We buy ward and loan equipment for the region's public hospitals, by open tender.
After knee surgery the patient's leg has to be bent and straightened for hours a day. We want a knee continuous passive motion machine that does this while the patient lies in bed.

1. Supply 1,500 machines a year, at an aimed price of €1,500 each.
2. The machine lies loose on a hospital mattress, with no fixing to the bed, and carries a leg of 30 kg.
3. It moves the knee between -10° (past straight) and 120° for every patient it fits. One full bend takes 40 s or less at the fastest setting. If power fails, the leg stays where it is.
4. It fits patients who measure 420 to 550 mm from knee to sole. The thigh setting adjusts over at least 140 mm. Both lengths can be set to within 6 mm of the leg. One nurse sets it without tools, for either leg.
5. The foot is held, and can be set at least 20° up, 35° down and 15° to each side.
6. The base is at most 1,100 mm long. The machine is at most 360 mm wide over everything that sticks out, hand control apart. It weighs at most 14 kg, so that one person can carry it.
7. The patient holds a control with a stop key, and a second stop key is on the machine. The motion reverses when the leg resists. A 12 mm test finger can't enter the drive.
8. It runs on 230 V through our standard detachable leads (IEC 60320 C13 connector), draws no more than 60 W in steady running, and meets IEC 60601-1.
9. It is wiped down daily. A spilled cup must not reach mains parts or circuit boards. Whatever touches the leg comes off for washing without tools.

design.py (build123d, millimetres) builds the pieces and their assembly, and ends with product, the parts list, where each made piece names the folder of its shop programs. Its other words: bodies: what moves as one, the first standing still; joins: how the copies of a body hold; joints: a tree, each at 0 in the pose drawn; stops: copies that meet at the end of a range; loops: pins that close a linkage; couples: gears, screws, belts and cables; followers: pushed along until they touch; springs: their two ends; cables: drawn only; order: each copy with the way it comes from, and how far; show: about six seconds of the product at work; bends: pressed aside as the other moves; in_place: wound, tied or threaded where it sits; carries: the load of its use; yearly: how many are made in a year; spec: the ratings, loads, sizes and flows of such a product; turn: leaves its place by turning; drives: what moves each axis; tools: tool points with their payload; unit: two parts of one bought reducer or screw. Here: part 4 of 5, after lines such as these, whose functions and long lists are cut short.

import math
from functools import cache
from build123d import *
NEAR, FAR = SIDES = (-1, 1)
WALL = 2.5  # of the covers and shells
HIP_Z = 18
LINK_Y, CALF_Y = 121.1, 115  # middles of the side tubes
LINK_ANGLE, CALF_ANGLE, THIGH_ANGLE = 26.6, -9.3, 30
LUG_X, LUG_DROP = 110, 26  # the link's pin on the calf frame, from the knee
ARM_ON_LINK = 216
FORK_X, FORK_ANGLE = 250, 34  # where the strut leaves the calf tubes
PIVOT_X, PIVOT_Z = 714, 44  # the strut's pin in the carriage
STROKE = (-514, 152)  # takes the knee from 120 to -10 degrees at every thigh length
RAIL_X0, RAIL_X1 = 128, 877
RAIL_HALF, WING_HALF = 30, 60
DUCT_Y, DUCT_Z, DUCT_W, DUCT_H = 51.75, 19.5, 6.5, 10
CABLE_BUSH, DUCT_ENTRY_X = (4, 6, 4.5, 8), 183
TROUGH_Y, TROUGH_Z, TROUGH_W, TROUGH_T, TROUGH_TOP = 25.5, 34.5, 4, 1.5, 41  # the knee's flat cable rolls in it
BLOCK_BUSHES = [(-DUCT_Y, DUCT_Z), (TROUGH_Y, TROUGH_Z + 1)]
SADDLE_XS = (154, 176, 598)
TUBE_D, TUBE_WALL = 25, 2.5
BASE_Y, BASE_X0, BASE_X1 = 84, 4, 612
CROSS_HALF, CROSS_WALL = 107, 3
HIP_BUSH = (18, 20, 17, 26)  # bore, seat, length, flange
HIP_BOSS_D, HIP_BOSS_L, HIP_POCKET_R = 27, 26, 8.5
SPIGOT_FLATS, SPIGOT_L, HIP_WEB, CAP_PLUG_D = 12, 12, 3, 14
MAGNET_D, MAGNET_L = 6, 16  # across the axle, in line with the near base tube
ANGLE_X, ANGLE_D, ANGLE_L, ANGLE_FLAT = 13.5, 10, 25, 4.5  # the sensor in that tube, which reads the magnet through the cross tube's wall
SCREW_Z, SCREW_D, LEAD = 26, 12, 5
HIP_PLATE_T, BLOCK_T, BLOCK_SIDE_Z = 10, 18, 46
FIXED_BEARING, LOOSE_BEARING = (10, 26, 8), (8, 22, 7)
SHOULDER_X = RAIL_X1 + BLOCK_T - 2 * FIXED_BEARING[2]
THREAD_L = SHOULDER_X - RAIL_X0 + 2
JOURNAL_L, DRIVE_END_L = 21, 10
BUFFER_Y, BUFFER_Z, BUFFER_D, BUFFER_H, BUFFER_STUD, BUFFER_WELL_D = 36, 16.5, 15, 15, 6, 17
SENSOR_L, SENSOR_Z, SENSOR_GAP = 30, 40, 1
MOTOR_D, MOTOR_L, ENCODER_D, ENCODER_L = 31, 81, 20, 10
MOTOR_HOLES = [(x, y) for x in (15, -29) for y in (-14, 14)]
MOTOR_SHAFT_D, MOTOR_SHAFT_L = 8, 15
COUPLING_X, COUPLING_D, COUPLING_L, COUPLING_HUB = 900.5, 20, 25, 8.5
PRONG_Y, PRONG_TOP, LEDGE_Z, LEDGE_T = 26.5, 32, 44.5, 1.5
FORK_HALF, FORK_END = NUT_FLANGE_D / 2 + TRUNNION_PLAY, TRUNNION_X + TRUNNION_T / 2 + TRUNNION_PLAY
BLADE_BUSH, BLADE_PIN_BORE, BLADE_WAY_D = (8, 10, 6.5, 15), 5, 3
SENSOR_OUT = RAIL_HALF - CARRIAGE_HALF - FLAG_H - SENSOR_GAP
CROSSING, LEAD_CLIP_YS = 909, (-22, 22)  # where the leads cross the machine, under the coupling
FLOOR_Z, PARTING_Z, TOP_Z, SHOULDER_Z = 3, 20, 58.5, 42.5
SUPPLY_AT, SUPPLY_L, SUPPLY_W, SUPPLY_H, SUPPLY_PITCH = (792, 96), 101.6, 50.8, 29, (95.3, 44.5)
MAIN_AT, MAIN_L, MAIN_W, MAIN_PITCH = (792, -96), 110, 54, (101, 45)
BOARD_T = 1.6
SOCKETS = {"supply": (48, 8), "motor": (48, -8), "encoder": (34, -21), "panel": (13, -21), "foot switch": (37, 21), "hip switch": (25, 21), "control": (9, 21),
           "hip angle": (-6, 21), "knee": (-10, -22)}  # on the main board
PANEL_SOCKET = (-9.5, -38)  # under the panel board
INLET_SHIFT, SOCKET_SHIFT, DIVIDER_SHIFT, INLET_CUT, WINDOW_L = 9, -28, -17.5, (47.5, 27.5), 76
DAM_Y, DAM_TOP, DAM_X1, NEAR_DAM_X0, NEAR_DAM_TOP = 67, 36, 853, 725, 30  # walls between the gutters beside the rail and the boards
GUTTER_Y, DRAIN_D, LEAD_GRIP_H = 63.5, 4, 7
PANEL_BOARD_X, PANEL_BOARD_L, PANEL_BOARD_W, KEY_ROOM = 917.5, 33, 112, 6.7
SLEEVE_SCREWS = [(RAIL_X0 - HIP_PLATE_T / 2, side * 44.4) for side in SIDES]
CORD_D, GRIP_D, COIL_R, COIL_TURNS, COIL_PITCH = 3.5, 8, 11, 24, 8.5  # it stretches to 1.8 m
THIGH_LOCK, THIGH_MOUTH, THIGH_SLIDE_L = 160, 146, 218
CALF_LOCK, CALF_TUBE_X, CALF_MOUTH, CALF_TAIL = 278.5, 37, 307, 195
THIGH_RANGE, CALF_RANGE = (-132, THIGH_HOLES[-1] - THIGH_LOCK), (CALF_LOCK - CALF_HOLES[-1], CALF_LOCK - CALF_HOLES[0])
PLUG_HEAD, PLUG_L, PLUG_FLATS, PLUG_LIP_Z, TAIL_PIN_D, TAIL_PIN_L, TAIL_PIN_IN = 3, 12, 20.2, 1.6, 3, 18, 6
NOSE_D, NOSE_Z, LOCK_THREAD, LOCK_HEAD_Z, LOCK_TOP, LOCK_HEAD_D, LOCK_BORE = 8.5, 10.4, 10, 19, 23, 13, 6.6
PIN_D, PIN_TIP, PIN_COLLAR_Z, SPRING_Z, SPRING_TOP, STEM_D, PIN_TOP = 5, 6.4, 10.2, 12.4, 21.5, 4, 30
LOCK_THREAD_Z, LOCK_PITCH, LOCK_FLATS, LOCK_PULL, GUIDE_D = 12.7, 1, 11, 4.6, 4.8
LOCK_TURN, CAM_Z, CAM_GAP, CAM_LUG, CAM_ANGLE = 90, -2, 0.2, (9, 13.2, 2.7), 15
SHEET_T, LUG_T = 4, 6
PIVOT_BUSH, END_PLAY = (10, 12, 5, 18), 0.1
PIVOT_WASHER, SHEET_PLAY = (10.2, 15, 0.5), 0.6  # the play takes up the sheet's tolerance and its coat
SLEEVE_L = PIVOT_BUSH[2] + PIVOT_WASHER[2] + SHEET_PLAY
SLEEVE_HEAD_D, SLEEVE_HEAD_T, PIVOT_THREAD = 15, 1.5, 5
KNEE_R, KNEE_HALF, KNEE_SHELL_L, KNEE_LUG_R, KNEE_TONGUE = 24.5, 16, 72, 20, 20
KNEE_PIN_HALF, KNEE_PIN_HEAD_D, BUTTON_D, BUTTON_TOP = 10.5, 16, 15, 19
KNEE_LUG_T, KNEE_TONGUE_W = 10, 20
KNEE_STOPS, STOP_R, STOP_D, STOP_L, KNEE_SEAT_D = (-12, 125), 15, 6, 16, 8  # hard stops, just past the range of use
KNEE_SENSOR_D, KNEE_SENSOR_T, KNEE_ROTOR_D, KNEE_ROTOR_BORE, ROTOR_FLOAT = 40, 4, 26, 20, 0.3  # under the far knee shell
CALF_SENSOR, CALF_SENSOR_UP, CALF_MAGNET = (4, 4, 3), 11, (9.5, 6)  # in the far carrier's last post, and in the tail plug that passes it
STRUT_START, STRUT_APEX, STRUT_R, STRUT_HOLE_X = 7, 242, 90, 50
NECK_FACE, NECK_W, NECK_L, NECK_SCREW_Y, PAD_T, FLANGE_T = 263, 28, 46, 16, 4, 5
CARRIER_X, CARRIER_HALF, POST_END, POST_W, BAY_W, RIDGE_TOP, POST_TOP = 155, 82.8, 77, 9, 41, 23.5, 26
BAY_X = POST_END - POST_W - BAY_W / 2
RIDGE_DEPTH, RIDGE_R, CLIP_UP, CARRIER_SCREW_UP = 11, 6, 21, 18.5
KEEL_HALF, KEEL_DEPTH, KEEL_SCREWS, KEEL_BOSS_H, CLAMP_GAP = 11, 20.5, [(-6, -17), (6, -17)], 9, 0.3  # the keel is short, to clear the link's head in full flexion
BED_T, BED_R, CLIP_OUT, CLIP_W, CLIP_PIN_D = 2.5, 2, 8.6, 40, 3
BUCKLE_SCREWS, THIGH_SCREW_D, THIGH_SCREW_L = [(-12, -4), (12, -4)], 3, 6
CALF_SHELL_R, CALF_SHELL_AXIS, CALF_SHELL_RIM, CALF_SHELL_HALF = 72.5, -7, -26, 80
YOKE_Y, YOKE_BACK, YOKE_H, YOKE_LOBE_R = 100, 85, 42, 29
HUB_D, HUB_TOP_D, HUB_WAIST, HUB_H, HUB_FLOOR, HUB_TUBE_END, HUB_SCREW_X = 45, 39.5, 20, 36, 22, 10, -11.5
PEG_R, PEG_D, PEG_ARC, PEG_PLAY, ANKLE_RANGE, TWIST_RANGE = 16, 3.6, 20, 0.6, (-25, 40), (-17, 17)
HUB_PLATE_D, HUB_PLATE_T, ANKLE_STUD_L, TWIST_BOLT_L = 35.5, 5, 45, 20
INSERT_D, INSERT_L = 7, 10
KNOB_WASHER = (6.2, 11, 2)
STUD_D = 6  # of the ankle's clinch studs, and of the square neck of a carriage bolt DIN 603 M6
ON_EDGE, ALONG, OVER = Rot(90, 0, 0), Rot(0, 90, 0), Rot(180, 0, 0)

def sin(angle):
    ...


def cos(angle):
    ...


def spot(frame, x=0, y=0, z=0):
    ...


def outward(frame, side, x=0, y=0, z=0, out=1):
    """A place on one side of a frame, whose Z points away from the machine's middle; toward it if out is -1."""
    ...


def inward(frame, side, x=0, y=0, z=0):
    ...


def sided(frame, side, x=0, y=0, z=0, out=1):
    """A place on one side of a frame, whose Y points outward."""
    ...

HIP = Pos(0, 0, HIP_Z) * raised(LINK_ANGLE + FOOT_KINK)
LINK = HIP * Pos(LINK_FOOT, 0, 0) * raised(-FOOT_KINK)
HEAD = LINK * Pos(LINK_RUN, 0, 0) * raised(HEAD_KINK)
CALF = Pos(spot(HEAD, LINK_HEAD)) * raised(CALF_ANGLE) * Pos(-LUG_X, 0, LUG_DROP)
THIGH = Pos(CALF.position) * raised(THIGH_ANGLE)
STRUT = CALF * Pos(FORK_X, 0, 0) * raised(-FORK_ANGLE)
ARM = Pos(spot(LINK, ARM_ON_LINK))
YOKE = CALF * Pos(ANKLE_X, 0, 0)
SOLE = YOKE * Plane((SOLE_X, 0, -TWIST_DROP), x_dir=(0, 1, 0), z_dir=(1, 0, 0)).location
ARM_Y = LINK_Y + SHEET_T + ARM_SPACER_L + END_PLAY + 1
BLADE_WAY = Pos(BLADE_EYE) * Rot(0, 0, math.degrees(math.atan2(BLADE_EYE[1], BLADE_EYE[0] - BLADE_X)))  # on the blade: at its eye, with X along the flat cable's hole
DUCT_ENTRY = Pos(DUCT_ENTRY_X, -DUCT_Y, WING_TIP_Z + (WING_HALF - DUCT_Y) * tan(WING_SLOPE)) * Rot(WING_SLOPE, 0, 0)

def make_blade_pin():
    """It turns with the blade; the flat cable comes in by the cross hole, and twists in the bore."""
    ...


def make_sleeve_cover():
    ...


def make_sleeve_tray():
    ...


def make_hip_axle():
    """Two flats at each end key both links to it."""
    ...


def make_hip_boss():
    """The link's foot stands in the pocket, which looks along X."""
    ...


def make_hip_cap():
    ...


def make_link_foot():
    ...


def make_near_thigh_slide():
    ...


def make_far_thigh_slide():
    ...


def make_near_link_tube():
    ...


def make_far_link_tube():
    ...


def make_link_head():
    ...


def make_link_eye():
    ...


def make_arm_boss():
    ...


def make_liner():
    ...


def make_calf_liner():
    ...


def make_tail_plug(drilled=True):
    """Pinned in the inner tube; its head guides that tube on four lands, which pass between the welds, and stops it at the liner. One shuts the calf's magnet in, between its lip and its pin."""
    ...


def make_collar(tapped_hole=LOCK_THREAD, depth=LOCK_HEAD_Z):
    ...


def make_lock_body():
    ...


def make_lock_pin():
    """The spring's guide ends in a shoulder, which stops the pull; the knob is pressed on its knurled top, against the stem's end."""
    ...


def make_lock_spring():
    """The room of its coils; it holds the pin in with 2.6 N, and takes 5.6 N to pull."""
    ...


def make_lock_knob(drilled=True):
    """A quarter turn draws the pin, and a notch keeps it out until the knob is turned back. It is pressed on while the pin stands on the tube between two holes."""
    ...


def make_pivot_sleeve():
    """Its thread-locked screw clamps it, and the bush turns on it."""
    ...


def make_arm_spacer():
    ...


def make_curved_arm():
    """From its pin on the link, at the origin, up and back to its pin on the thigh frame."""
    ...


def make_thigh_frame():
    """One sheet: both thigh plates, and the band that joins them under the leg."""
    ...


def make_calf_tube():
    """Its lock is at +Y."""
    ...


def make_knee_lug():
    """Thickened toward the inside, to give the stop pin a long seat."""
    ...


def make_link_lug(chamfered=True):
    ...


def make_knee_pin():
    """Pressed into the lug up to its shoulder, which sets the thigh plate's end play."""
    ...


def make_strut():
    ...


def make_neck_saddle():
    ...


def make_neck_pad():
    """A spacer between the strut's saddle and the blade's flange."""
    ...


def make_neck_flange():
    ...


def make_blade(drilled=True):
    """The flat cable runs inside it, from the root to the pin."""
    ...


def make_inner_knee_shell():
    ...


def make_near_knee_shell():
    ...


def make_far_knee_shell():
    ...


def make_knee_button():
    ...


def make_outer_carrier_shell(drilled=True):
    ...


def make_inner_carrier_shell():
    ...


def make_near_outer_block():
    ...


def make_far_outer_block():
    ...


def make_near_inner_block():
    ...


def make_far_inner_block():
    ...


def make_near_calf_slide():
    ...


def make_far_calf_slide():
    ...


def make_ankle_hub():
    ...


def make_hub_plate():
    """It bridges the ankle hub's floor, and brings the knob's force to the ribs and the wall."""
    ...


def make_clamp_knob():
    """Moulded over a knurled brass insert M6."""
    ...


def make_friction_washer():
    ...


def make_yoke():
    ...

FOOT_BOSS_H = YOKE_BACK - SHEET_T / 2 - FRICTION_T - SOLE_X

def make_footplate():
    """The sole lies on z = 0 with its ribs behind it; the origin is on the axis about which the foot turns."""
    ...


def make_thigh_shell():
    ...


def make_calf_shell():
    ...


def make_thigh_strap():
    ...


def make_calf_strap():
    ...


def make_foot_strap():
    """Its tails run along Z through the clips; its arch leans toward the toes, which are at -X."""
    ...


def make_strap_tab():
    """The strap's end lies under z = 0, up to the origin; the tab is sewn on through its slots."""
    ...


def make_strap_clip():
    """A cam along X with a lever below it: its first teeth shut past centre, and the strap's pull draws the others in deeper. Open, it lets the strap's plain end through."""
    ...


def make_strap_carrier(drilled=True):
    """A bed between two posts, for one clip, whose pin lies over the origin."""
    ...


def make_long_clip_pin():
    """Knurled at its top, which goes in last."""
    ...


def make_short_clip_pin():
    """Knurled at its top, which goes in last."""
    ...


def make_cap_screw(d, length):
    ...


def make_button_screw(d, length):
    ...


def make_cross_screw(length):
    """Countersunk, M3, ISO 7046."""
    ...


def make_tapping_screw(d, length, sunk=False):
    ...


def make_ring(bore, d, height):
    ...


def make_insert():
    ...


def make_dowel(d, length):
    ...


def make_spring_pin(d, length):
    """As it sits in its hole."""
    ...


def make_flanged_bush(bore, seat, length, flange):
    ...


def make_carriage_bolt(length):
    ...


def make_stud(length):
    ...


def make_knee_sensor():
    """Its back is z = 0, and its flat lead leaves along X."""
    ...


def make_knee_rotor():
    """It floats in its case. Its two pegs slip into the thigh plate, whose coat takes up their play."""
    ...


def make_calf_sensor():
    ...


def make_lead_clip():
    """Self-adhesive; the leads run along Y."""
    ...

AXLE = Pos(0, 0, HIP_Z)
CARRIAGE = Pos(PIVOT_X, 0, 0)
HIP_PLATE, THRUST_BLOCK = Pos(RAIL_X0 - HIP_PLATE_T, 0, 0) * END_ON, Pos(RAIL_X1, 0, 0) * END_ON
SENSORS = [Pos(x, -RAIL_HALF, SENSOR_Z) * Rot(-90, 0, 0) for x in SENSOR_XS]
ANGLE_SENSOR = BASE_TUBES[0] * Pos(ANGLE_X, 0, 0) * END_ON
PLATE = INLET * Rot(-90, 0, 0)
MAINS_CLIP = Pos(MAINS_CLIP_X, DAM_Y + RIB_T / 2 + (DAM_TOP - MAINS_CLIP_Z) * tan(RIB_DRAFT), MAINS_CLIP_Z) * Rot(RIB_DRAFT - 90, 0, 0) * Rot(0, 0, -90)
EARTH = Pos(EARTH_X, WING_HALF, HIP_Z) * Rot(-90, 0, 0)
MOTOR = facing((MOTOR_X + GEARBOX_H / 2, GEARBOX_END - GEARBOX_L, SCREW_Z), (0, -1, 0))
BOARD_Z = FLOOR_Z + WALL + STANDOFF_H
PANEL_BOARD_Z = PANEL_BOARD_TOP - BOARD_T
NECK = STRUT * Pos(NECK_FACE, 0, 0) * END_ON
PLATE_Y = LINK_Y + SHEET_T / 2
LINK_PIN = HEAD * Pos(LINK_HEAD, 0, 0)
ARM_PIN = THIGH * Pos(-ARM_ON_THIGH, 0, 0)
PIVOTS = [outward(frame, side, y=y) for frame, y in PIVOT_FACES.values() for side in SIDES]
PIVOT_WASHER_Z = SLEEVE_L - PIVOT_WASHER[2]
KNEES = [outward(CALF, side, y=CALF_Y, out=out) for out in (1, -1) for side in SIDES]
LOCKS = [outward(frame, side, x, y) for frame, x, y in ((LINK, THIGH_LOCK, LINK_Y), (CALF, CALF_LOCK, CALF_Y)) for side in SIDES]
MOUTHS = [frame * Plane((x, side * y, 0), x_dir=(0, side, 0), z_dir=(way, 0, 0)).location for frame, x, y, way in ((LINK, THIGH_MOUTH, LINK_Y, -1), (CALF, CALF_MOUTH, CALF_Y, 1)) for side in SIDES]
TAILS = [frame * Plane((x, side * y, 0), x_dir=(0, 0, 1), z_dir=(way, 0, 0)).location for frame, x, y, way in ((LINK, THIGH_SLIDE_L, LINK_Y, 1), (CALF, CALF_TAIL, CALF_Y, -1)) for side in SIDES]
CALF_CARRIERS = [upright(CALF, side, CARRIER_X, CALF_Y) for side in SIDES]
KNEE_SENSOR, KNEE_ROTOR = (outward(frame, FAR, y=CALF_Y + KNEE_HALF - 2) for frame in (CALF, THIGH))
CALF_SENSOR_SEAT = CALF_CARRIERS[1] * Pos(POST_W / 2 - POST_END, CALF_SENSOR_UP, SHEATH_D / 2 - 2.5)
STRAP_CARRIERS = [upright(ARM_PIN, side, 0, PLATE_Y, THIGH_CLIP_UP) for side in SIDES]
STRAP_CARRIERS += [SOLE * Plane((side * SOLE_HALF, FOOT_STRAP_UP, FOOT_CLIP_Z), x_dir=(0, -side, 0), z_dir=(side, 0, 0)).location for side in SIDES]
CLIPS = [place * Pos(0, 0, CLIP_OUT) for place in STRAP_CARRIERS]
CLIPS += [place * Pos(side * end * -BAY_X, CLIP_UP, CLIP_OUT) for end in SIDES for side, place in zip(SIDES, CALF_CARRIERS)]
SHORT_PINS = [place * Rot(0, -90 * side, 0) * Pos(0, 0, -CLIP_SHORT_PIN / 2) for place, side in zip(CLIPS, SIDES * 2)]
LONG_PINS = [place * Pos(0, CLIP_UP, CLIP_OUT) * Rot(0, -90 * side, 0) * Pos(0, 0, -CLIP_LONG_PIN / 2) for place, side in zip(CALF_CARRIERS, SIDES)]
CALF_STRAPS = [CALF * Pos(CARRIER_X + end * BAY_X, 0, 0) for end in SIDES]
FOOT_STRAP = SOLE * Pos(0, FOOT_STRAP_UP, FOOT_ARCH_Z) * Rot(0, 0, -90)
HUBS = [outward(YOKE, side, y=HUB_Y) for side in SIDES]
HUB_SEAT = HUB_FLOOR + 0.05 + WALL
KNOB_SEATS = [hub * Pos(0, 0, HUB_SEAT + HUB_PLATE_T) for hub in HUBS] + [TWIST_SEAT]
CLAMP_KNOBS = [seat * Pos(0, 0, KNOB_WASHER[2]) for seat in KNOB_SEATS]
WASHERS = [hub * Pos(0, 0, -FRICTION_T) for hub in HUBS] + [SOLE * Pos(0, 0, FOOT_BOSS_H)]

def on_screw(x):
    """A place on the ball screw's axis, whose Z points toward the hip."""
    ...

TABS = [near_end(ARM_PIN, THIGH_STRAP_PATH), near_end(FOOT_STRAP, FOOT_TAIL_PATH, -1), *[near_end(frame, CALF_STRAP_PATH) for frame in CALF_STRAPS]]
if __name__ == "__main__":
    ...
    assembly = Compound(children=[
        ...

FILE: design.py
        *[place * make_flanged_bush(*CABLE_BUSH) for place in (DUCT_ENTRY, *[THRUST_BLOCK * Pos(*at, BLOCK_T) for at in BLOCK_BUSHES])],  # Cable bush
        *[place * make_lead_clip() for place in (*[Pos(CROSSING + 3, y, FLOOR_Z + WALL) for y in LEAD_CLIP_YS], MAINS_CLIP)],  # Lead clip
        Location() * make_sleeve_cover(),  # Sleeve cover-1
        Location() * make_sleeve_tray(),  # Sleeve tray-1
        *[Pos(*at, FLOOR_Z) * OVER * make_tapping_screw(2.9, 32) for at in SLEEVE_SCREWS],  # Sleeve screw
        *[outward(AXLE, side, y=CROSS_HALF) * make_flanged_bush(*HIP_BUSH) for side in SIDES],  # Hip bush
        HIP * ON_EDGE * make_hip_axle(),  # Hip axle-1
        HIP * Pos(-MAGNET_L / 2, NEAR * BASE_Y, 0) * ALONG * make_dowel(MAGNET_D, MAGNET_L),  # Hip magnet-1
        *[outward(HIP, side, y=LINK_Y) * make_hip_boss() for side in SIDES],  # Hip boss
        *[outward(HIP, side, y=LINK_Y - HIP_BOSS_L / 2 + SPIGOT_L + HIP_WEB) * make_cap_screw(6, 16) for side in SIDES],  # Hip screw
        *[outward(HIP, side, y=LINK_Y + HIP_BOSS_L / 2) * make_hip_cap() for side in SIDES],  # Hip cap
        *[HIP * Pos(0, side * LINK_Y, 0) * make_link_foot() for side in SIDES],  # Link foot
        LINK * Pos(0, NEAR * LINK_Y, 0) * make_near_thigh_slide(),  # Near thigh slide-1
        LINK * Pos(0, FAR * LINK_Y, 0) * make_far_thigh_slide(),  # Far thigh slide-1
        LINK * Pos(0, NEAR * LINK_Y, 0) * make_near_link_tube(),  # Near link tube-1
        LINK * Pos(0, FAR * LINK_Y, 0) * make_far_link_tube(),  # Far link tube-1
        *[HEAD * Pos(0, side * LINK_Y, 0) * make_link_head() for side in SIDES],  # Link head
        *[LINK_PIN * Pos(0, side * LINK_Y, 0) * ON_EDGE * make_link_eye() for side in SIDES],  # Link eye
        *[sided(LINK, side, ARM_ON_LINK, LINK_Y) * ALONG * make_arm_boss() for side in SIDES],  # Arm boss
        *[place * make_collar() for place in LOCKS[:2]],  # Collar
        *[place * make_liner() for place in MOUTHS[:2]],  # Liner
        *[place * make_calf_liner() for place in MOUTHS[2:]],  # Calf liner
        *[place * make_tail_plug() for place in TAILS],  # Tail plug
        *[place * Pos(-TAIL_PIN_L / 2, 0, -TAIL_PIN_IN) * ALONG * make_spring_pin(TAIL_PIN_D, TAIL_PIN_L) for place in TAILS],  # Tail pin
        *[place * make_lock_body() for place in LOCKS],  # Lock body
        *[place * make_lock_pin() for place in LOCKS],  # Lock pin
        *[place * Pos(0, 0, SPRING_Z) * make_lock_spring() for place in LOCKS],  # Lock spring
        *[place * Pos(0, 0, LOCK_TOP) * Rot(0, 0, 90) * make_lock_knob() for place in LOCKS],  # Lock knob
        *[place * Pos(0, 0, END_PLAY + 1) * OVER * make_flanged_bush(*PIVOT_BUSH) for place in PIVOTS],  # Pivot bush
        *[place * Pos(0, 0, PIVOT_WASHER_Z) * make_ring(*PIVOT_WASHER) for place in PIVOTS],  # Pivot washer
        *[place * Pos(0, 0, SLEEVE_L) * make_pivot_sleeve() for place in PIVOTS],  # Pivot sleeve
        *[place * Pos(0, 0, SLEEVE_L + SLEEVE_HEAD_T) * make_button_screw(PIVOT_THREAD, 14) for place in PIVOTS],  # Pivot screw
        *[ARM * Pos(0, side * ARM_Y, 0) * ON_EDGE * make_curved_arm() for side in SIDES],  # Curved arm
        *[outward(ARM_PIN, side, y=PLATE_Y) * make_arm_spacer() for side in SIDES],  # Arm spacer
        *[inward(ARM_PIN, side, y=PLATE_Y - SHEET_T) * make_button_screw(PIVOT_THREAD, 12) for side in SIDES],  # Spacer screw
        THIGH * make_thigh_frame(),  # Thigh frame-1
        *[inward(CALF, side, y=PLATE_Y - SHEET_T) * make_flanged_bush(*PIVOT_BUSH) for side in SIDES],  # Knee bush
        *[sided(CALF, side, y=CALF_Y) * make_calf_tube() for side in SIDES],  # Calf tube
        *[place * make_knee_lug() for place in KNEES[:2]],  # Knee lug
        *[CALF * Pos(LUG_X, side * CALF_Y, -LUG_DROP) * ON_EDGE * make_link_lug() for side in SIDES],  # Link lug
        *[place * make_knee_pin() for place in KNEES[:2]],  # Knee pin
        *[place * Pos(0, 0, LUG_T / 2 + PIVOT_WASHER_Z) * make_ring(*PIVOT_WASHER) for place in KNEES[:2]],  # Knee washer
        *[place * Pos(STOP_R, 0, LUG_T / 2 - KNEE_LUG_T) * make_dowel(STOP_D, STOP_L) for place in KNEES[:2]],  # Knee stop pin
        KNEES[0] * make_near_knee_shell(),  # Near knee shell-1
        KNEES[1] * make_far_knee_shell(),  # Far knee shell-1
        KNEE_SENSOR * make_knee_sensor(),  # Knee sensor-1
        KNEE_ROTOR * make_knee_rotor(),  # Knee sensor rotor-1
        *[place * make_inner_knee_shell() for place in KNEES[2:]],  # Inner knee shell
        *[place * Pos(0, 0, KNEE_PIN_HALF + 2) * make_button_screw(4, 8) for place in KNEES],  # Knee screw
        *[place * Pos(0, 0, KNEE_HALF) * make_knee_button() for place in KNEES],  # Knee button
        STRUT * make_strut(),  # Strut-1
        STRUT * Plane((STRUT_APEX, 0, 0), x_dir=(0, 0, 1), z_dir=(0, 1, 0)).location * make_neck_saddle(),  # Neck saddle-1
        NECK * make_neck_pad(),  # Neck pad-1
        NECK * Pos(0, 0, PAD_T) * make_neck_flange(),  # Neck flange-1
        *[NECK * Pos(side * NECK_SCREW_Y, 0, PAD_T + FLANGE_T) * make_button_screw(6, 16) for side in SIDES],  # Neck screw
        STRUT * ON_EDGE * make_blade(),  # Blade-1
        STRUT * ON_EDGE * BLADE_WAY * make_blade_pin(),  # Blade pin-1
        *[place * make_outer_carrier_shell() for place in CALF_CARRIERS],  # Outer carrier shell
        CALF_SENSOR_SEAT * make_calf_sensor(),  # Calf sensor-1
        TAILS[3] * Pos(0, 0, PLUG_LIP_Z) * OVER * make_dowel(*CALF_MAGNET),  # Calf magnet-1
        *[place * Rot(0, 180, 0) * make_inner_carrier_shell() for place in CALF_CARRIERS],  # Inner carrier shell
        *[place * Pos(end * BAY_X, CARRIER_SCREW_UP, BED_T) * make_tapping_screw(2.9, 9.5, True) for place in CALF_CARRIERS for end in SIDES],  # Carrier shell screw
        *[place * Rot(0, 180, 0) * Pos(*at, WALL) * make_tapping_screw(2.9, 9.5) for place in CALF_CARRIERS for at in KEEL_SCREWS],  # Keel screw
        outward(CALF, NEAR, FORK_X, CALF_Y) * make_near_outer_block(),  # Near outer block-1
        outward(CALF, FAR, FORK_X, CALF_Y) * make_far_outer_block(),  # Far outer block-1
        inward(CALF, NEAR, FORK_X, CALF_Y) * make_near_inner_block(),  # Near inner block-1
        inward(CALF, FAR, FORK_X, CALF_Y) * make_far_inner_block(),  # Far inner block-1
        *[inward(STRUT, side, STRUT_HOLE_X, CALF_Y - WALL) * make_tapping_screw(2.9, 9.5) for side in SIDES],  # Block screw
        CALF * Pos(0, NEAR * CALF_Y, 0) * make_near_calf_slide(),  # Near calf slide-1
        CALF * Pos(0, FAR * CALF_Y, 0) * make_far_calf_slide(),  # Far calf slide-1
        *[place * make_ankle_hub() for place in HUBS],  # Ankle hub
        *[place * Pos(0, 0, HUB_SEAT) * make_hub_plate() for place in HUBS],  # Hub plate
        *[place * Pos(HUB_SCREW_X, 0, HUB_SEAT + HUB_PLATE_T) * make_tapping_screw(2.9, 13) for place in HUBS],  # Hub screw
        YOKE * make_yoke(),  # Yoke-1
        *[place * make_friction_washer() for place in WASHERS],  # Friction washer
        *[outward(YOKE, side, y=YOKE_Y - SHEET_T / 2) * make_stud(ANKLE_STUD_L) for side in SIDES],  # Ankle stud
        SOLE * Pos(0, 0, FOOT_BOSS_H - SHEET_T) * OVER * make_carriage_bolt(TWIST_BOLT_L),  # Twist bolt-1
        *[place * make_ring(*KNOB_WASHER) for place in KNOB_SEATS],  # Knob washer
        *[place * make_clamp_knob() for place in CLAMP_KNOBS],  # Clamp knob
        *[place * OVER * make_insert() for place in CLAMP_KNOBS],  # Knob insert
        SOLE * make_footplate(),  # Footplate-1
        *[place * make_strap_carrier() for place in STRAP_CARRIERS],  # Strap carrier
        *[place * Pos(*at, BED_T) * make_cross_screw(THIGH_SCREW_L) for place in STRAP_CARRIERS[:2] for at in BUCKLE_SCREWS],  # Thigh carrier screw
        *[place * Pos(*at, BED_T) * make_tapping_screw(2.9, 9.5, True) for place in STRAP_CARRIERS[2:] for at in BUCKLE_SCREWS],  # Foot carrier screw
        *[place * make_strap_clip() for place in CLIPS],  # Strap clip
        *[place * make_short_clip_pin() for place in SHORT_PINS],  # Short clip pin
        *[place * make_long_clip_pin() for place in LONG_PINS],  # Long clip pin
        THIGH * make_thigh_shell(),  # Thigh shell-1
        CALF * make_calf_shell(),  # Calf shell-1
        ARM_PIN * make_thigh_strap(),  # Thigh strap-1
        *[place * make_calf_strap() for place in CALF_STRAPS],  # Calf strap
        FOOT_STRAP * make_foot_strap(),  # Foot strap-1
        *[place * make_strap_tab() for place in TABS],  # Strap tab
    ])


# ---------------------------------------------------------------- the product

WHITE, DARK, BLUE, SLATE = "#e9eaea plastic", "#54575e plastic", "#9dbbe0 plastic", "#66839f plastic"
SATIN, PALE, STEEL = "anodised aluminium", "#d3d5d2 paint", "stainless steel"
GEARMOTOR = "self-locking worm gear motor 24 V 2.6 A, 20:1, 250 rpm, 0.8 N m, with thermal cut-out 100 C and absolute multi-turn encoder"
BALL_SCREW = f"ball screw and nut {SCREW_D} x {LEAD}, rolled C7, thread {THREAD_L} long, 3.8 kN"
COUPLING = "jaw coupling 20 x 25, bores 8 and 8, 5 N m"

KNEE_POT = f"hollow-shaft potentiometer {KNEE_SENSOR_D} x {KNEE_SENSOR_T}, bore {KNEE_ROTOR_BORE}, conductive plastic, 5 kilohm, 340 degrees, 5 V, with two driving pegs and flat lead"
SOCKET = "hand control socket M12, six pins, 24 V 3 A, with nut"
X, Y, Z = Vector(1, 0, 0), Vector(0, 1, 0), Vector(0, 0, 1)
NAMES = {NEAR: "Near", FAR: "Far"}
LOCK_NAMES = [f"{side} {limb} lock" for limb in ("thigh", "calf") for side in ("near", "far")]
LOCK_TURNS = [f"{name}.turn" for name in LOCK_NAMES]
LOCK_SEATS = ["Collar-1", "Collar-2", "Near outer block-1", "Far outer block-1"]
CLIP_NAMES = [f"{side} {strap} clip" for strap in ("thigh", "foot", "upper calf", "lower calf") for side in ("near", "far")]
STRAPS = ["Thigh strap-1", "Foot strap-1", "Calf strap-1", "Calf strap-2"]
CLIP_STRAPS = [strap for strap in STRAPS for _ in SIDES]
CLIP_RANGES = {"thigh": (0, 149), "foot": (-18, 130), "calf": (-20, 142)}
KNOB_NAMES = ["near ankle knob", "far ankle knob", "twist knob"]


def xyz(vector):
    return [round(v, 4) for v in vector]


def way(place, x=0, y=0, z=1):
    """A direction of a place, in the product's frame."""
    return spot(place, x, y, z) - place.position


def each(name, *numbers):
    return [f"{name}-{n}" for n in numbers]


def some(name, count):
    return each(name, *range(1, count + 1))


def made(material, finish, *names, **more):
    return {name: {"folder": name.lower().replace(" ", "_"), "material": material, "finish": finish, **more} for name in names}


def bought(what, *names, **more):
    return {name: {"bought": what, **more} for name in names}


def thread(d, pitch, start, end, male=False):
    return {"male": male, "d": d, "pitch": pitch, "from": list(start), "to": list(end)}


def along_z(d, pitch, start, end, male=False):
    return [thread(d, pitch, (0, 0, start), (0, 0, end), male)]


def bush(size, *names, grams):
    return bought("flanged plain bush {} x {} x {}, flange {}, plastic".format(*size), *names, material="acetal (POM)", finish="#3a3a3a plastic", grams=grams)


def thrust_washer(size, *names):
    return bought("thrust washer {} x {} x {}, self-lubricating bearing plastic".format(*size), *names, material="acetal (POM)", finish="#3a3a3a plastic", grams=0.1)


def sunk_screw(length, name):
    return bought(f"countersunk tapping screw ISO 7050 2.9 x {length}", name, material="zinc steel", finish="zinc steel", grams=0.4, threads=along_z(2.9, -1.1, -1.3, -length, True))


def joint(name, kind, on, moves, place, axis, travel=None, **more):
    return {"name": name, "type": kind, "on": on, "moves": moves, "at": xyz(place.position), "axis": xyz(axis), **({"range": list(travel)} if travel else {}), **more}


def put(what, toward=None, travel=40):
    step = {"put": [what] if isinstance(what, str) else what}
    return step if toward is None else {**step, "from": xyz(toward), "travel": travel}


def put_each(name, places, travel=40, first=1):
    """One step for each copy, along the Z of its place."""
    return [put(f"{name}-{n}", way(place), travel) for n, place in enumerate(places, first)]


def group(name, *steps):
    return {"group": name, "steps": list(steps)}


def cable(d, colour, *points):
    """Each point is a place, the way in which the cable runs there, and its body if that is not the base."""
    return {"d": d, "finish": f"{colour} plastic", "through": [[*(body or ["base"]), xyz(at), xyz(Vector(toward).normalized())] for at, toward, *body in points]}


def on_calf(frame, *points):
    """Points of a cable, given in one of the calf's frames."""
    return [(spot(frame, *at), way(frame, *toward), "calf") for at, toward in points]


def plug(name):
    x, y = SOCKETS[name]
    return (MAIN_AT[0] + x, MAIN_AT[1] + y, BOARD_Z + BOARD_T), -Z


def coil(start):
    """The hand control's coiled cord, by quarter turns; it begins at its lowest point, and lies toward the hip."""
    x, y = start
    return [((x - COIL_PITCH * a / 360, y + COIL_R * sin(a), CORD_D / 2 + COIL_R * (1 - cos(a))), (-COIL_PITCH / (2 * math.pi * COIL_R), cos(a), sin(a))) for a in range(0, 360 * COIL_TURNS + 181, 90)]


def telescope(side):
    n, name, link, out = (side + 3) // 2, NAMES[side], way(LINK, 1, 0, 0), side * Y
    return [
        group(f"{name} upper link", put(f"{name} link tube-1"), put(f"Link head-{n}", way(HEAD, 1, 0, 0)), put(f"Link eye-{n}", way(HEAD, 1, 0, 0)), put(f"Arm boss-{n}", out), put(f"Pivot bush-{n}", -out)),
        group(f"{name} link", put(f"Hip boss-{n}"), put(f"Link foot-{n}", way(HIP, 1, 0, 0)), put(f"{name} thigh slide-1", link), put(f"Collar-{n}", link, 140), put(f"Liner-{n}", link, 130),
              put(f"Tail plug-{n}", link), put(f"Tail pin-{n}", way(LINK)), put(f"@{name} upper link", link, 130), *lock(n)),
        put(f"@{name} link", out), put(f"Hip screw-{n}", out), put(f"Hip cap-{n}", out),
    ]


def lock(n):
    return [put(f"Lock {part}-{n}", way(LOCKS[n - 1])) for part in ("pin", "spring", "body", "knob")]


def ankle_side(side):
    n, name, knee, out = (side + 3) // 2, NAMES[side], way(CALF, -1, 0, 0), side * Y
    tail = f"Tail plug-{n + 2}" if side == NEAR else "@magnet plug"
    return [put(f"Ankle stud-{n}", -out, 55), put(f"Friction washer-{n}", out), put(f"{name} calf slide-1", out), put(f"Ankle hub-{n}", out), put(f"Hub plate-{n}", out), put(f"Hub screw-{n}", out), *knob(n),
            put(f"Calf liner-{n}", knee, 130), put(tail, knee), put(f"Tail pin-{n + 2}", way(CALF))]


def calf_side(side):
    n, name, out = (side + 3) // 2, NAMES[side], side * Y
    knee, carrier = (f"{name} knee shell-1", f"Outer carrier shell-{n}") if side == NEAR else ("@knee sensor", "@calf sensor")
    return [
        put(f"{name} outer block-1", out), put(f"{name} inner block-1", -out), put(f"Block screw-{n}", -out), *lock(n + 2),
        put(knee, out), put(f"Inner knee shell-{n}", -out), put(f"Knee screw-{n}", out), put(f"Knee screw-{n + 2}", -out), put(f"Knee button-{n}", out), put(f"Knee button-{n + 2}", -out),
        put(carrier, out), put(f"Inner carrier shell-{n}", -out), put(each("Carrier shell screw", 2 * n - 1, 2 * n), out), put(each("Keel screw", 2 * n - 1, 2 * n), -out),
    ]


def rail_end(n, plate, toward):
    return group(plate, put(f"{plate}-1"), put(each("Buffer", 2 * n - 1, 2 * n), toward))


def sewn_strap(n, toward):
    """A strap gets its one tab at the bench, and is laid into its carriers. For washing, its plain end is drawn out through both open clips."""
    name = f"tabbed strap {n}"
    return [group(name, put(STRAPS[n - 1]), put(f"Strap tab-{n}", way(TABS[n - 1]))), put("@" + name, toward, 150)]


def knob(n):
    out = way(CLAMP_KNOBS[n - 1])
    return [group(KNOB_NAMES[n - 1], put(f"Knob insert-{n}"), put(f"Clamp knob-{n}", out)), put(f"Knob washer-{n}", out), put("@" + KNOB_NAMES[n - 1], out)]


SUPPLY_IN, SUPPLY_OUT = (SUPPLY_AT[0] + end * (SUPPLY_L / 2 - 4) for end in SIDES)
PLUG_TOP = BOARD_Z + BOARD_T + 10
FLAT_Y = CALF_Y + TUBE_D / 2 + 0.2  # the flat cable on the far calf tube
LOOP_R = (LEDGE_Z - TROUGH_Z) / 2
LOOP_X = PIVOT_X + FORK_END + STROKE[0] / 2 - 10  # its rolling loop, which moves half as far as the carriage

product = {
    "name": "Knee continuous passive motion machine",
    "yearly": 1500,
    "pieces": {
        **made("aluminium 6063-T6", SATIN, "Rail", "Tube saddle", "Arm boss", "Neck saddle", "Carriage"),
        **made("aluminium 6061-T6", SATIN, "Base tube", "Cross tube", "Tail plate", "Link foot", "Near thigh slide", "Far thigh slide", "Near link tube", "Far link tube", "Link head", "Calf tube", "Strut",
               "Near calf slide", "Far calf slide", "Hip boss", "Link eye", "Knee lug", "Link lug"),
        **made("aluminium 6061-T6", "aluminium", "Hip plate", "Thrust block", "Trunnion", "Arm spacer", "Sensor holder"),
        **made("structural steel S355", PALE, "Thigh frame"),
        **made("mild steel S235", PALE, "Curved arm", "Yoke"),
        **made("mild steel S235", "zinc steel", "Bearing retainer", "Motor bracket", "Hub plate"),
        **made("stainless steel 304", STEEL, "Blade", "Neck flange", "Lock spring", "Slider shim"),
        **made("stainless steel 303", STEEL, "Hip axle", "Pivot sleeve", "Knee pin", "Blade pin", "Long clip pin", "Short clip pin"),
        **made("stainless steel 303", STEEL, "Lock body", threads=along_z(LOCK_THREAD, LOCK_PITCH, LOCK_THREAD_Z, LOCK_HEAD_Z - 1.5, True)),
        **made("stainless steel 303", STEEL, "Lock pin"),
        **made("acetal (POM)", "#202020 plastic", "Slider", "Nut shoe", "Liner", "Calf liner", "Tail plug", "Neck pad"),
        **made("PC-ABS V0", WHITE, "Upper housing", "Lower housing"),
        **made("PC-ABS V0", "#2a2b2e plastic", "Panel"),
        **made("ABS", WHITE, "Sleeve cover", "Sleeve tray", "Hand front", "Hand back"),
        **made("PC V0", WHITE, "Connector plate"),
        **made("PC", "clear", "Hand face"),
        **made("PET", "#3c3d42 plastic", "Overlay"),
        **made("silicone", "#d8404a plastic", "Stop key"),
        **made("silicone", BLUE, "Start key", "Arrow key"),
        **made("rubber EPDM", "#b4b6b6 rubber", "Slot lip", "Hip foot"),
        **made("rubber NBR", "black rubber", "Friction washer"),
        **made("FR4", "green", "Main board", "Panel board", "Hand board"),
        **made("PA6-GF30", DARK, "Outer carrier shell", "Inner carrier shell", "Near inner block", "Far inner block", "Ankle hub", "Strap carrier"),
        **made("PA6-GF30", DARK, "Collar", "Near outer block", "Far outer block"),
        **made("ABS", DARK, "Near knee shell", "Far knee shell", "Inner knee shell"),
        **made("TPU", DARK, "Knee button"),
        **made("TPU", BLUE, "Hip cap"),
        **made("ABS", BLUE, "Clamp knob", "Strap tab", "Lock knob"),
        **made("acetal (POM)", BLUE, "Strap clip"),
        **made("PP", SLATE, "Thigh shell", "Calf shell"),
        **made("PA6-GF30", SLATE, "Footplate"),
        **made("fabric", "#9b9d98 fabric", "Thigh strap", "Calf strap", "Foot strap"),  # woven polyester, cut from the roll with a hot knife
        **bought(GEARMOTOR, "Gearbox", material="zinc", finish="aluminium", grams=210, threads=[thread(4, 0.7, (*at, 0), (*at, -8)) for at in MOTOR_HOLES]),
        **bought(GEARMOTOR, "Motor", material="steel", finish="zinc steel", grams=350),
        **bought(GEARMOTOR, "Motor shaft", material="steel", finish="steel", grams=18),
        **bought(BALL_SCREW, "Ball screw", material="steel", finish="steel", grams=600, threads=along_z(10, 1, -JOURNAL_L, -2 * FIXED_BEARING[2] + 1, True)),
        **bought(BALL_SCREW, "Ball nut", material="steel", finish="steel", grams=140),
        **bought(COUPLING, "Coupling hub", material="aluminium", finish="aluminium", grams=8, threads=[thread(4, 0.7, (0, -COUPLING_D / 2, COUPLING_HUB / 2), (0, -MOTOR_SHAFT_D / 2, COUPLING_HUB / 2))]),
        **bought(COUPLING, "Coupling spider", material="TPU", finish="red plastic", grams=1),
        **bought("BEARING 6000", "Thrust bearing outer", "Thrust bearing inner"),
        **bought("BEARING 608", "End bearing outer", "End bearing inner"),
        **bought("shaft circlip DIN 471 8 x 0.8, groove 7.6 x 0.9", "Circlip", material="spring steel", finish="blackened steel", grams=0.2, flexible=True),
        **bought("rubber buffer 15 x 15, stud M4 x 6", "Buffer", material="rubber", finish="black rubber", grams=6, threads=along_z(4, 0.7, 0, -BUFFER_STUD, True)),
        **bought("inductive proximity switch M8 x 1 x 30, 24 V, PNP, normally closed, flush, 2 mm on all metals", "End switch", material="brass", finish="nickel", grams=12, threads=along_z(8, 1, SENSOR_OUT - SENSOR_L, SENSOR_OUT - 2, True)),
        **bought("absolute Hall angle sensor for a magnet off its axis, barrel 10 x 25, 5 V 10 mA, output 0.5 to 4.5 V, with lead", "Angle sensor", material="PA6", finish="black plastic", grams=6),
        **bought("rod magnet 6 x 16, NdFeB N42, magnetised lengthwise", "Hip magnet", material="steel", finish="nickel", grams=3.4),
        **bought(KNEE_POT, "Knee sensor", material="PA6", finish="black plastic", grams=4),
        **bought(KNEE_POT, "Knee sensor rotor", material="acetal (POM)", finish="white plastic", grams=1),
        **bought("magnetoresistive linear position sensor, 50 mm stroke, 5 V 5 mA, output 0.5 to 4.5 V, with flat lead", "Calf sensor", material="PA6", finish="black plastic", grams=0.2),
        **bought("disc magnet 9.5 x 6, NdFeB N42, magnetised lengthwise", "Calf magnet", material="steel", finish="nickel", grams=3.2),
        **bought("medical open frame power supply 230 V to 24 V, 2.5 A, 60 W", "Power supply", material="FR4", finish="#3d5a45 plastic", grams=150),
        **bought("medical mains entry module IEC 60320 C14, 230 V 10 A, with two fuses and two-pole switch", "Mains inlet", material="PA6", finish="black plastic", grams=28),
        **bought(SOCKET, "Control socket", material="zinc", finish="nickel", grams=6, threads=along_z(12, 1, 0, 9.5, True)),
        **bought(SOCKET, "Socket nut", material="brass", finish="nickel", grams=1, threads=along_z(12, 1, 0, 2.5)),
        **bought("cable plug GX12, six pins, with ring nut and cord clamp", "Control plug", material="zinc", finish="nickel", grams=12, threads=along_z(12, 1, 0, 4.8)),
        **bought("strain relief grommet, moulded on a 3.5 mm cord, for an 8 mm hole", "Cord grip", material="TPU", finish="#9b9d98 plastic", grams=1),
        **bought("ring terminal M4, 1 mm2, insulated", "Earth terminal", material="copper", finish="tin", grams=1),
        **bought("serrated lock washer DIN 6798 A 4.3", "Earth washer", material="spring steel", finish="zinc steel", grams=0.1),
        **bought("push-in cable bush, nylon, for a 6 mm hole", "Cable bush", material="PA6", finish="black plastic", grams=0.2),
        **bought("self-adhesive cable clip 16 x 16, nylon", "Lead clip", material="PA6", finish="white plastic", grams=0.6),
        **bought("slotted spring pin ISO 8752 3 x 18, heavy duty", "Tail pin", material="spring steel", finish="blackened steel", grams=0.6),  # 3.3 across when free
        **bush(HIP_BUSH, "Hip bush", grams=2), **bush(PIVOT_BUSH, "Pivot bush", "Knee bush", grams=0.5), **bush(BLADE_BUSH, "Blade bush", grams=0.4),
        **thrust_washer(PIVOT_WASHER, "Pivot washer", "Knee washer"), **thrust_washer(KNOB_WASHER, "Knob washer"),
        **bought("hardened dowel pin 6 m6 x 16, steel, ISO 8734", "Knee stop pin", material="hardened steel, 60 HRC", finish="steel", grams=3.5),
        **bought(f"carriage bolt M6 x {TWIST_BOLT_L}, DIN 603, class 4.6, zinc plated", "Twist bolt", material="zinc steel", finish="zinc steel", grams=6.9, threads=along_z(STUD_D, 1, -TWIST_BOLT_L, -5, True)),
        **bought(f"STUD M6x{ANKLE_STUD_L}", "Ankle stud"),
        **bought(f"countersunk screw ISO 7046 M{THIGH_SCREW_D} x {THIGH_SCREW_L}", "Thigh carrier screw", material="zinc steel", finish="zinc steel", grams=0.4, threads=along_z(THIGH_SCREW_D, 0.5, -1.3, -THIGH_SCREW_L, True)),
        **sunk_screw(9.5, "Foot carrier screw"), **sunk_screw(9.5, "Carrier shell screw"),
        **bought("ISO4762 M4x8", "Flag screw"), **bought("ISO4762 M4x20", "Hip plate screw", "Nut screw"), **bought("ISO4762 M4x25", "Thrust block screw"), **bought("ISO4762 M5x20", "Saddle screw"), **bought("ISO4762 M6x16", "Hip screw"),
        **bought("ISO7380 M4x8", "Retainer screw", "Bracket screw", "Motor screw", "Earth screw", "Knee screw"), **bought("ISO7380 M4x10", "Floor screw"),
        **bought("ISO7380 M5x14", "Pivot screw", finish=STEEL), **bought("ISO7380 M5x12", "Spacer screw", finish=STEEL), **bought("ISO7380 M6x16", "Neck screw", finish=STEEL),
        **bought("ISO10642 M3x10", "Slider screw"), **bought("ISO4026 M4x6", "Set screw"), **bought("ISO4026 M4x8", "Sensor screw", finish=STEEL),
        **bought("TAPPING 2.9x8", "Panel screw", "Board screw"), **bought("TAPPING 2.9x13", "Hub screw"), **bought("TAPPING 2.9x9.5", "Block screw", "Keel screw", "Hand screw"), **bought("TAPPING 2.9x32", "Sleeve screw"), **bought("TAPPING 3.5x13", "Housing screw"),
        **bought("ISO4035 M8x1", "Switch nut"), **bought("ISO4035 M10x1", "Lock nut"), **bought(f"INSERT M6x{INSERT_L}", "Knob insert"),
        **bought("ISO2338 6x14", "Trunnion pin"), **bought("FOOT 20x3", "Rubber foot"),
    },
    "bodies": {
        "base": ["Rail-1"],
        "screw": ["Ball screw-1", *some("Thrust bearing inner", 2), "End bearing inner-1", "Circlip-1", "Lock nut-1", *some("Coupling hub", 2), "Coupling spider-1", *some("Set screw", 2), "Motor shaft-1"],
        "carriage": ["Carriage-1", "Ball nut-1", *some("Nut screw", 4), *some("Slider", 2), *some("Slider shim", 2), *some("Slider screw", 4), "Flag screw-1", *some("Blade bush", 2),
                     "Trunnion-1", *some("Trunnion pin", 2), *some("Nut shoe", 2)],
        "lower links": ["Hip axle-1", "Hip magnet-1", "Near thigh slide-1", "Far thigh slide-1", *[c for name in ("Hip boss", "Hip screw", "Hip cap", "Link foot", "Tail plug", "Tail pin") for c in some(name, 2)]],
        "upper links": ["Near link tube-1", "Far link tube-1", *[c for name in ("Link head", "Link eye", "Arm boss", "Collar", "Liner", "Lock body", "Lock spring", "Pivot bush") for c in some(name, 2)],
                        *each("Pivot washer", 3, 4), *each("Pivot sleeve", 3, 4), *each("Pivot screw", 3, 4)],
        "arms": [*some("Curved arm", 2), *each("Pivot bush", 3, 4, 5, 6)],
        "thigh": ["Thigh frame-1", "Thigh shell-1", "Thigh strap-1", "Strap tab-1", "Knee sensor rotor-1", *each("Pivot washer", 5, 6), *each("Pivot sleeve", 5, 6), *each("Pivot screw", 5, 6), *some("Thigh carrier screw", 4),
                  *[c for name in ("Knee bush", "Arm spacer", "Spacer screw", "Strap carrier", "Short clip pin") for c in some(name, 2)]],
        "calf": ["Strut-1", "Neck saddle-1", "Neck pad-1", "Neck flange-1", "Blade-1", "Blade pin-1", "Calf shell-1", "Knee sensor-1", "Calf sensor-1", *[f"{name} {part}-1" for name in NAMES.values() for part in ("knee shell", "outer block", "inner block")],
                 *[c for name in ("Calf tube", "Knee lug", "Link lug", "Knee pin", "Knee stop pin", "Inner knee shell", "Neck screw", "Outer carrier shell", "Inner carrier shell", "Block screw", "Long clip pin",
                                  "Calf strap", "Calf liner", "Knee washer", "Pivot washer", "Pivot sleeve", "Pivot screw") for c in some(name, 2)],
                 *[c for name in ("Knee screw", "Knee button", "Carrier shell screw", "Keel screw") for c in some(name, 4)], *[c for name in ("Lock body", "Lock spring") for c in each(name, 3, 4)], *each("Strap tab", 3, 4)],
        "calf slides": ["Near calf slide-1", "Far calf slide-1", *each("Tail plug", 3, 4), *each("Tail pin", 3, 4), "Calf magnet-1", *some("Ankle hub", 2), *some("Hub plate", 2), *some("Hub screw", 2), *some("Knob washer", 2)],
        "yoke": ["Yoke-1", "Knob washer-3", *some("Friction washer", 3), *some("Ankle stud", 2)],
        "foot": ["Footplate-1", "Twist bolt-1", "Foot strap-1", "Strap tab-2", *some("Foot carrier screw", 4), *[c for name in ("Strap carrier", "Short clip pin") for c in each(name, 3, 4)]],
        **{name: [f"Lock pin-{n}", f"Lock knob-{n}"] for n, name in enumerate(LOCK_NAMES, 1)},
        **{name: [f"Clamp knob-{n}", f"Knob insert-{n}"] for n, name in enumerate(KNOB_NAMES, 1)},
        **{name: [f"Strap clip-{n}"] for n, name in enumerate(CLIP_NAMES, 1)},
    },
    # Screws that stay put are thread-locked: at the pivots, hip, neck, carriage and coupling, the lock nut, and (with a grade that plastics bear) the lock bodies.
    "joins": [
        *[[f"Tube saddle-{n}", f"Base tube-{(n + 2) // 3}", "weld"] for n in range(1, 7)],
        *[[f"{a}-{n}", f"{b}-{n}", kind] for n in (1, 2) for a, b, kind in (
            ("Link foot", "Hip boss", "weld"), ("Hip cap", "Hip boss", "press"), ("Link eye", "Link head", "weld"), ("Pivot bush", "Link eye", "press"), ("Knee lug", "Calf tube", "weld"),
            ("Link lug", "Calf tube", "weld"), ("Knee pin", "Knee lug", "press"), ("Knee stop pin", "Knee lug", "press"), ("Long clip pin", "Outer carrier shell", "press"),
            ("Outer carrier shell", "Calf tube", "clamp"))],
        *[[f"{a}-{n}", b, kind] for n in (1, 2) for a, b, kind in (
            ("Base tube", "Cross tube-1", "weld"), ("Slot lip", "Rail-1", "glue"), ("Hip bush", "Cross tube-1", "press"), ("Knee bush", "Thigh frame-1", "press"), ("Calf tube", "Strut-1", "weld"),
            ("Blade bush", "Carriage-1", "press"), ("Trunnion pin", "Trunnion-1", "press"))],
        *[[f"Ankle stud-{n}", "Yoke-1", "press"] for n in (1, 2)],  # clinched: the yoke's steel flows into the groove under the stud's flush head
        *[[ring, "Ball screw-1", "press"] for ring in (*some("Thrust bearing inner", 2), "End bearing inner-1")],  # push fits, which the lock nut and the circlip hold
        *[pair for n, name in enumerate(NAMES.values(), 1) for pair in (
            [f"{name} thigh slide-1", f"Link foot-{n}", "weld"], [f"Link head-{n}", f"{name} link tube-1", "weld"], [f"Arm boss-{n}", f"{name} link tube-1", "weld"],
            [f"Tail pin-{n}", f"{name} thigh slide-1", "press"], [f"Tail pin-{n + 2}", f"{name} calf slide-1", "press"],
            [f"Knee button-{n}", f"{name} knee shell-1", "press"], [f"Knee button-{n + 2}", f"Inner knee shell-{n}", "press"],
            [f"Pivot bush-{n + 2}", f"Curved arm-{n}", "press"], [f"Pivot bush-{n + 4}", f"Curved arm-{n}", "press"])],
        ["Cable bush-1", "Rail-1", "press"], *[[f"Cable bush-{n}", "Thrust block-1", "press"] for n in (2, 3)],  # barbs hold them
        ["Neck saddle-1", "Strut-1", "weld"], ["Blade-1", "Neck flange-1", "weld"], ["Blade pin-1", "Blade-1", "press"], *[[f"Lock pin-{n}", f"Lock knob-{n}", "press"] for n in (1, 2, 3, 4)],
        ["Knee sensor-1", "Far knee shell-1", "glue"], ["Calf sensor-1", "Outer carrier shell-2", "glue"],
        ["Tail plate-1", "Cross tube-1", "weld"], ["Hip foot-1", "Cross tube-1", "glue"], ["Hip magnet-1", "Hip axle-1", "glue"], ["Angle sensor-1", "Sensor holder-1", "glue"], ["Hand face-1", "Hand front-1", "glue"],
        ["Circlip-1", "Ball screw-1", "snap"], ["Mains inlet-1", "Connector plate-1", "snap"], ["Overlay-1", "Panel-1", "glue"], ["Twist bolt-1", "Footplate-1", "press"],
        ["Thigh shell-1", "Thigh strap-1", "rests"], ["Calf shell-1", "Calf strap-1", "rests"], ["Calf shell-1", "Calf strap-2", "rests"],  # the straps also pass the shells' slots
        *[[f"Lead clip-{n}", "Lower housing-1", "glue"] for n in (1, 2, 3)], *[[f"Rubber foot-{n}", "Sleeve tray-1" if n < 3 else "Lower housing-1", "glue"] for n in range(1, 7)],
        *[[f"Rubber foot-{n}", "Tail plate-1", "glue"] for n in (7, 8)],
        *[[f"Friction washer-{n}", "Yoke-1", "glue"] for n in (1, 2, 3)],
        *[[f"Clamp knob-{n}", f"Knob insert-{n}", "overmould"] for n in (1, 2, 3)],
        *[[f"Short clip pin-{n}", f"Strap carrier-{n}", "press"] for n in (1, 2, 3, 4)], *[[f"Strap tab-{n}", strap, "sew"] for n, strap in enumerate(STRAPS, 1)],
    ],
    # The ranges of carriage, strut foot, hip and arm cover every thigh length. The controller reads the knee's angle at its hinge, and ends the stroke at the limits set,
    # within -10 and 120 degrees. It halts if carriage and hip axle, also read absolutely, don't fit that angle, and reverses when the motor's current shows a load over the one set.
    # Hip and knee give the calf's slope. With the calf sensed at +30 or +40, flexion also ends at a slope of 48 or 45 degrees: the twist knob then clears the lips at any tilt.
    "joints": [
        joint("carriage", "slide", "base", "carriage", CARRIAGE * Pos(0, 0, SCREW_Z), X, STROKE, after={"thigh length": THIGH_RANGE[1]}),
        joint("screw", "hinge", "base", "screw", on_screw(SHOULDER_X), X),
        joint("strut foot", "hinge", "carriage", "calf", CARRIAGE * Pos(0, 0, PIVOT_Z), -Y, (-45, 21)),
        joint("hip", "hinge", "base", "lower links", AXLE, -Y, (-21.5, 84)),
        joint("thigh length", "slide", "lower links", "upper links", LINK * Pos(THIGH_LOCK, 0, 0), way(LINK, 1, 0, 0), THIGH_RANGE, after={"carriage": -100, **dict.fromkeys(LOCK_TURNS[:2], LOCK_TURN)}, holds_by=["Lock pin-1", "Near thigh slide-1"]),
        joint("knee", "hinge", "calf", "thigh", CALF, -Y, [angle - THIGH_ANGLE + CALF_ANGLE for angle in KNEE_STOPS]),
        joint("arm", "hinge", "upper links", "arms", ARM, -Y, (-66, 21)),
        joint("calf length", "slide", "calf", "calf slides", CALF * Pos(CALF_LOCK, 0, 0), way(CALF, 1, 0, 0), CALF_RANGE, after=dict.fromkeys(LOCK_TURNS[2:], LOCK_TURN), holds_by=["Lock pin-3", "Near calf slide-1"]),
        joint("ankle", "hinge", "calf slides", "yoke", YOKE, Y, ANKLE_RANGE, holds_by=["Friction washer-1", "Ankle hub-1"]),
        joint("foot twist", "hinge", "yoke", "foot", SOLE, way(SOLE), TWIST_RANGE, holds_by=["Friction washer-3", "Footplate-1"]),
        *[joint(name, "turn-slide", on, name, place, way(place), range={"slide": [0, LOCK_PULL], "turn": [0, LOCK_TURN]}) for name, on, place in zip(LOCK_NAMES, ("upper links", "upper links", "calf", "calf"), LOCKS)],
        *[joint(name, "screw", on, name, place, way(place), (0, 360 * turns), pitch=1, comes_out=True) for name, on, place, turns in zip(KNOB_NAMES, ("yoke", "yoke", "foot"), CLAMP_KNOBS, (10, 10, 10))],
        *[joint(name, "hinge", on, name, place, way(place, -1, 0, 0), CLIP_RANGES[on], holds_by=[f"Strap clip-{n}", strap])
          for n, (name, on, place, strap) in enumerate(zip(CLIP_NAMES, ["thigh"] * 2 + ["foot"] * 2 + ["calf"] * 4, CLIPS, CLIP_STRAPS), 1)],
    ],
    "loops": [{"between": ["upper links", "calf"], "at": xyz(LINK_PIN.position), "axis": xyz(Y)}, {"between": ["arms", "thigh"], "at": xyz(ARM_PIN.position), "axis": xyz(Y)}],
    "couples": [{"follows": "screw", "drive": "carriage", "ratio": -360 / LEAD, "between": ["Ball screw-1", "Ball nut-1"], "unit": True}],
    "stops": [*[{"joint": "carriage", "at": at, "between": ["Carriage-1", f"Buffer-{2 * n}"]} for n, at in enumerate(STROKE, 1)],
              *[{"joint": f"{name}.slide", "at": LOCK_PULL, "between": [f"Lock pin-{n}", f"Lock body-{n}"]} for n, name in enumerate(LOCK_NAMES, 1)]],
    "followers": [{"joint": f"{name}.slide", "between": [f"Lock knob-{n}", seat], "toward": -1} for n, (name, seat) in enumerate(zip(LOCK_NAMES, LOCK_SEATS), 1)],
    "bends": [[lip, piece] for lip in some("Slot lip", 2) for piece in ("Blade-1", "Neck flange-1")],
    "springs": [{"copy": f"Lock spring-{n}", "from": [on, xyz(spot(place, z=SPRING_TOP))], "to": [name, xyz(spot(place, z=SPRING_Z))]}
                for n, (name, on, place) in enumerate(zip(LOCK_NAMES, ("upper links", "upper links", "calf", "calf"), LOCKS), 1)],
    "drives": [{"joint": "carriage", "by": ["Gearbox-1", "Motor shaft-1"], "rated": 900, "peak": 900, "speed": 21}],  # the peak is the H-bridge's limit of 2.5 A
    "tools": [{"on": "Calf shell-1", "at": xyz(spot(CALF, CARRIER_X, 0, CALF_SHELL_AXIS - CALF_SHELL_R)), "payload_kg": 30}],
    # Mains, 230 V 0.4 A: inlet, fuses and two-pole switch to the power supply (brown, blue); the earth (green) goes to its own screw on the rail.
    # 24 V 2.5 A, from the power supply to the main board (red), through a 2.5 A fuse: the motor (black; 2.6 A rated, held to 2.5 A, its own thermal cut-out) by the stop relay and the H-bridge.
    # 24 V 0.02 A, through a 0.5 A fuse on the main board: both end switches (black); each, or a break in its lead, shuts the bridge's input for its own direction.
    # 5 V 0.09 A, from the main board's step-down converter: microcontroller, encoder, hip angle sensor, panel and hand control (all grey), knee and calf sensors (white).
    # Two comparators watch the knee sensor without the microcontroller, and shut the same inputs at -11 and 122 degrees, short of the hard stops at any thigh length.
    # A third lowers the bridge's limit to 1.1 A beyond 75 degrees, where the full force could break the fork.
    # Their trimmers are set and sealed at the works, with the housing's top lifted, and are out of a user's reach.
    # The white cable is flat, 4 cores, 2.5 x 0.3, made for rolling; the calf sensor's lead joins it at the knee sensor. It wears a thin shrink sleeve from the strut's hole to the blade's eye,
    # is parted by a plug inside the strut's neck, and is stuck down on the carriage and in the trough's foot half.
    # The stop keys of panel and hand control are normally closed, in one loop. A key, an open lead or the watchdog clears a latch, which drops the relay; only a start key sets it again.
    # The worm holds the leg, so there is no brake. The tray's leads are plugged before the top goes on, and the panel's lead has a loop for that.
    "cables": [
        *[cable(2, colour, (spot(PLATE, INLET_SHIFT + 14, 4 * side, -32), -Y), *[(spot(MAINS_CLIP, -2 * side, y, 3.6), X) for y in (-8, 8)],
                ((SUPPLY_IN - 5 + 2 * side, SUPPLY_AT[1] - 14, 35), Y), ((SUPPLY_IN, SUPPLY_AT[1] - 3 * side, PLUG_TOP), -Z))
          for side, colour in zip(SIDES, ("brown", "blue"))],
        cable(2, "green", (spot(PLATE, INLET_SHIFT - 11.5, 0, -32), -Y), ((671, DAM_Y + 3, DAM_TOP + 2.5), (-0.6, -1, 0)), ((664, WING_HALF + 2.6, 27), -Z), (spot(EARTH, -16, 0, 2.6), X)),
        cable(3.5, "red", ((SUPPLY_OUT, SUPPLY_AT[1], PLUG_TOP), Z), ((SUPPLY_OUT + 13, SUPPLY_AT[1], 35), X), ((CROSSING + 5, 62, 11), -Y), *[((CROSSING + 5, y, 9), -Y) for y in LEAD_CLIP_YS[::-1]], ((CROSSING + 5, -62, 11), -Y),
              ((856, -88, 33), -X), plug("supply")),
        cable(3.5, "black", (spot(MOTOR, z=MOTOR_L + 2.5) - ENCODER_D / 2 * X, -X), ((924, -115.5, 27), -X), ((856, -103, 33), -X), plug("motor")),
        cable(2.5, "grey", (spot(MOTOR, z=MOTOR_L + 6.5) - ENCODER_D / 2 * X, -X), ((926, -121, 27), -X), ((870, -121, 28), -X), ((838, -117, 30), -X), plug("encoder")),
        cable(2.5, "black", (spot(SENSORS[1], z=SENSOR_OUT - SENSOR_L), -Y), ((829, -75, 26), -Z), plug("foot switch")),
        cable(2.5, "black", (spot(SENSORS[0], z=SENSOR_OUT - SENSOR_L), -Y), ((174, -63, 37), X), (spot(DUCT_ENTRY, -1, 0, 7), (0.3, 0.5, -1)), (spot(DUCT_ENTRY, z=-2), -way(DUCT_ENTRY)),
              ((DUCT_ENTRY_X + 9, -DUCT_Y, DUCT_Z - 2), X), ((500, -DUCT_Y, DUCT_Z), X), ((RAIL_X1 + BLOCK_T + 1, -DUCT_Y, DUCT_Z), X),
              ((904.5, -60, 18.5), -Y), ((895, -69, 20), -X), ((850, -77, 33), (-1, 0, 0.4)), ((828, -81, 35), -X), plug("hip switch")),
        cable(3, "grey", ((PANEL_BOARD_X + PANEL_SOCKET[0], PANEL_SOCKET[1], PANEL_BOARD_Z), -Z), ((907, -52, 40), (-0.3, -1, 0.3)), ((893, -70, 50), (-1, -1, 0)), ((860, -90, 44), -X), ((700, -80, 40), -X),
              ((684, -96, 37), -Y), ((700, -105, 35), X), ((745, -105, 35), X), ((790, -114, 33), X), plug("panel")),
        cable(2.5, "grey", (spot(ANGLE_SENSOR, z=ANGLE_L), X), *[((x, -BASE_Y - 3, HIP_Z), X) for x in (SADDLE_XS[0] - 30, BASE_X1)], ((730, -77, 28), X), ((772, -75, 32), X), plug("hip angle")),
        cable(3.5, "grey", (spot(PLATE, SOCKET_SHIFT, 0, -12), -Y), ((642, 78, 12), (0, -1, -0.2)), *[((x, GUTTER_Y, 9.5), X) for x in (656, RAIL_X1 + BLOCK_T + 2)], ((CROSSING + 0.5, 50, 9), -Y),
              *[((CROSSING + 0.5, y, 9), -Y) for y in LEAD_CLIP_YS[::-1]], ((CROSSING + 0.5, -62, 10), -Y), ((888, -78, 16), -X), ((850, -81, 39), -X), ((814, -78, 39), -X), plug("control")),
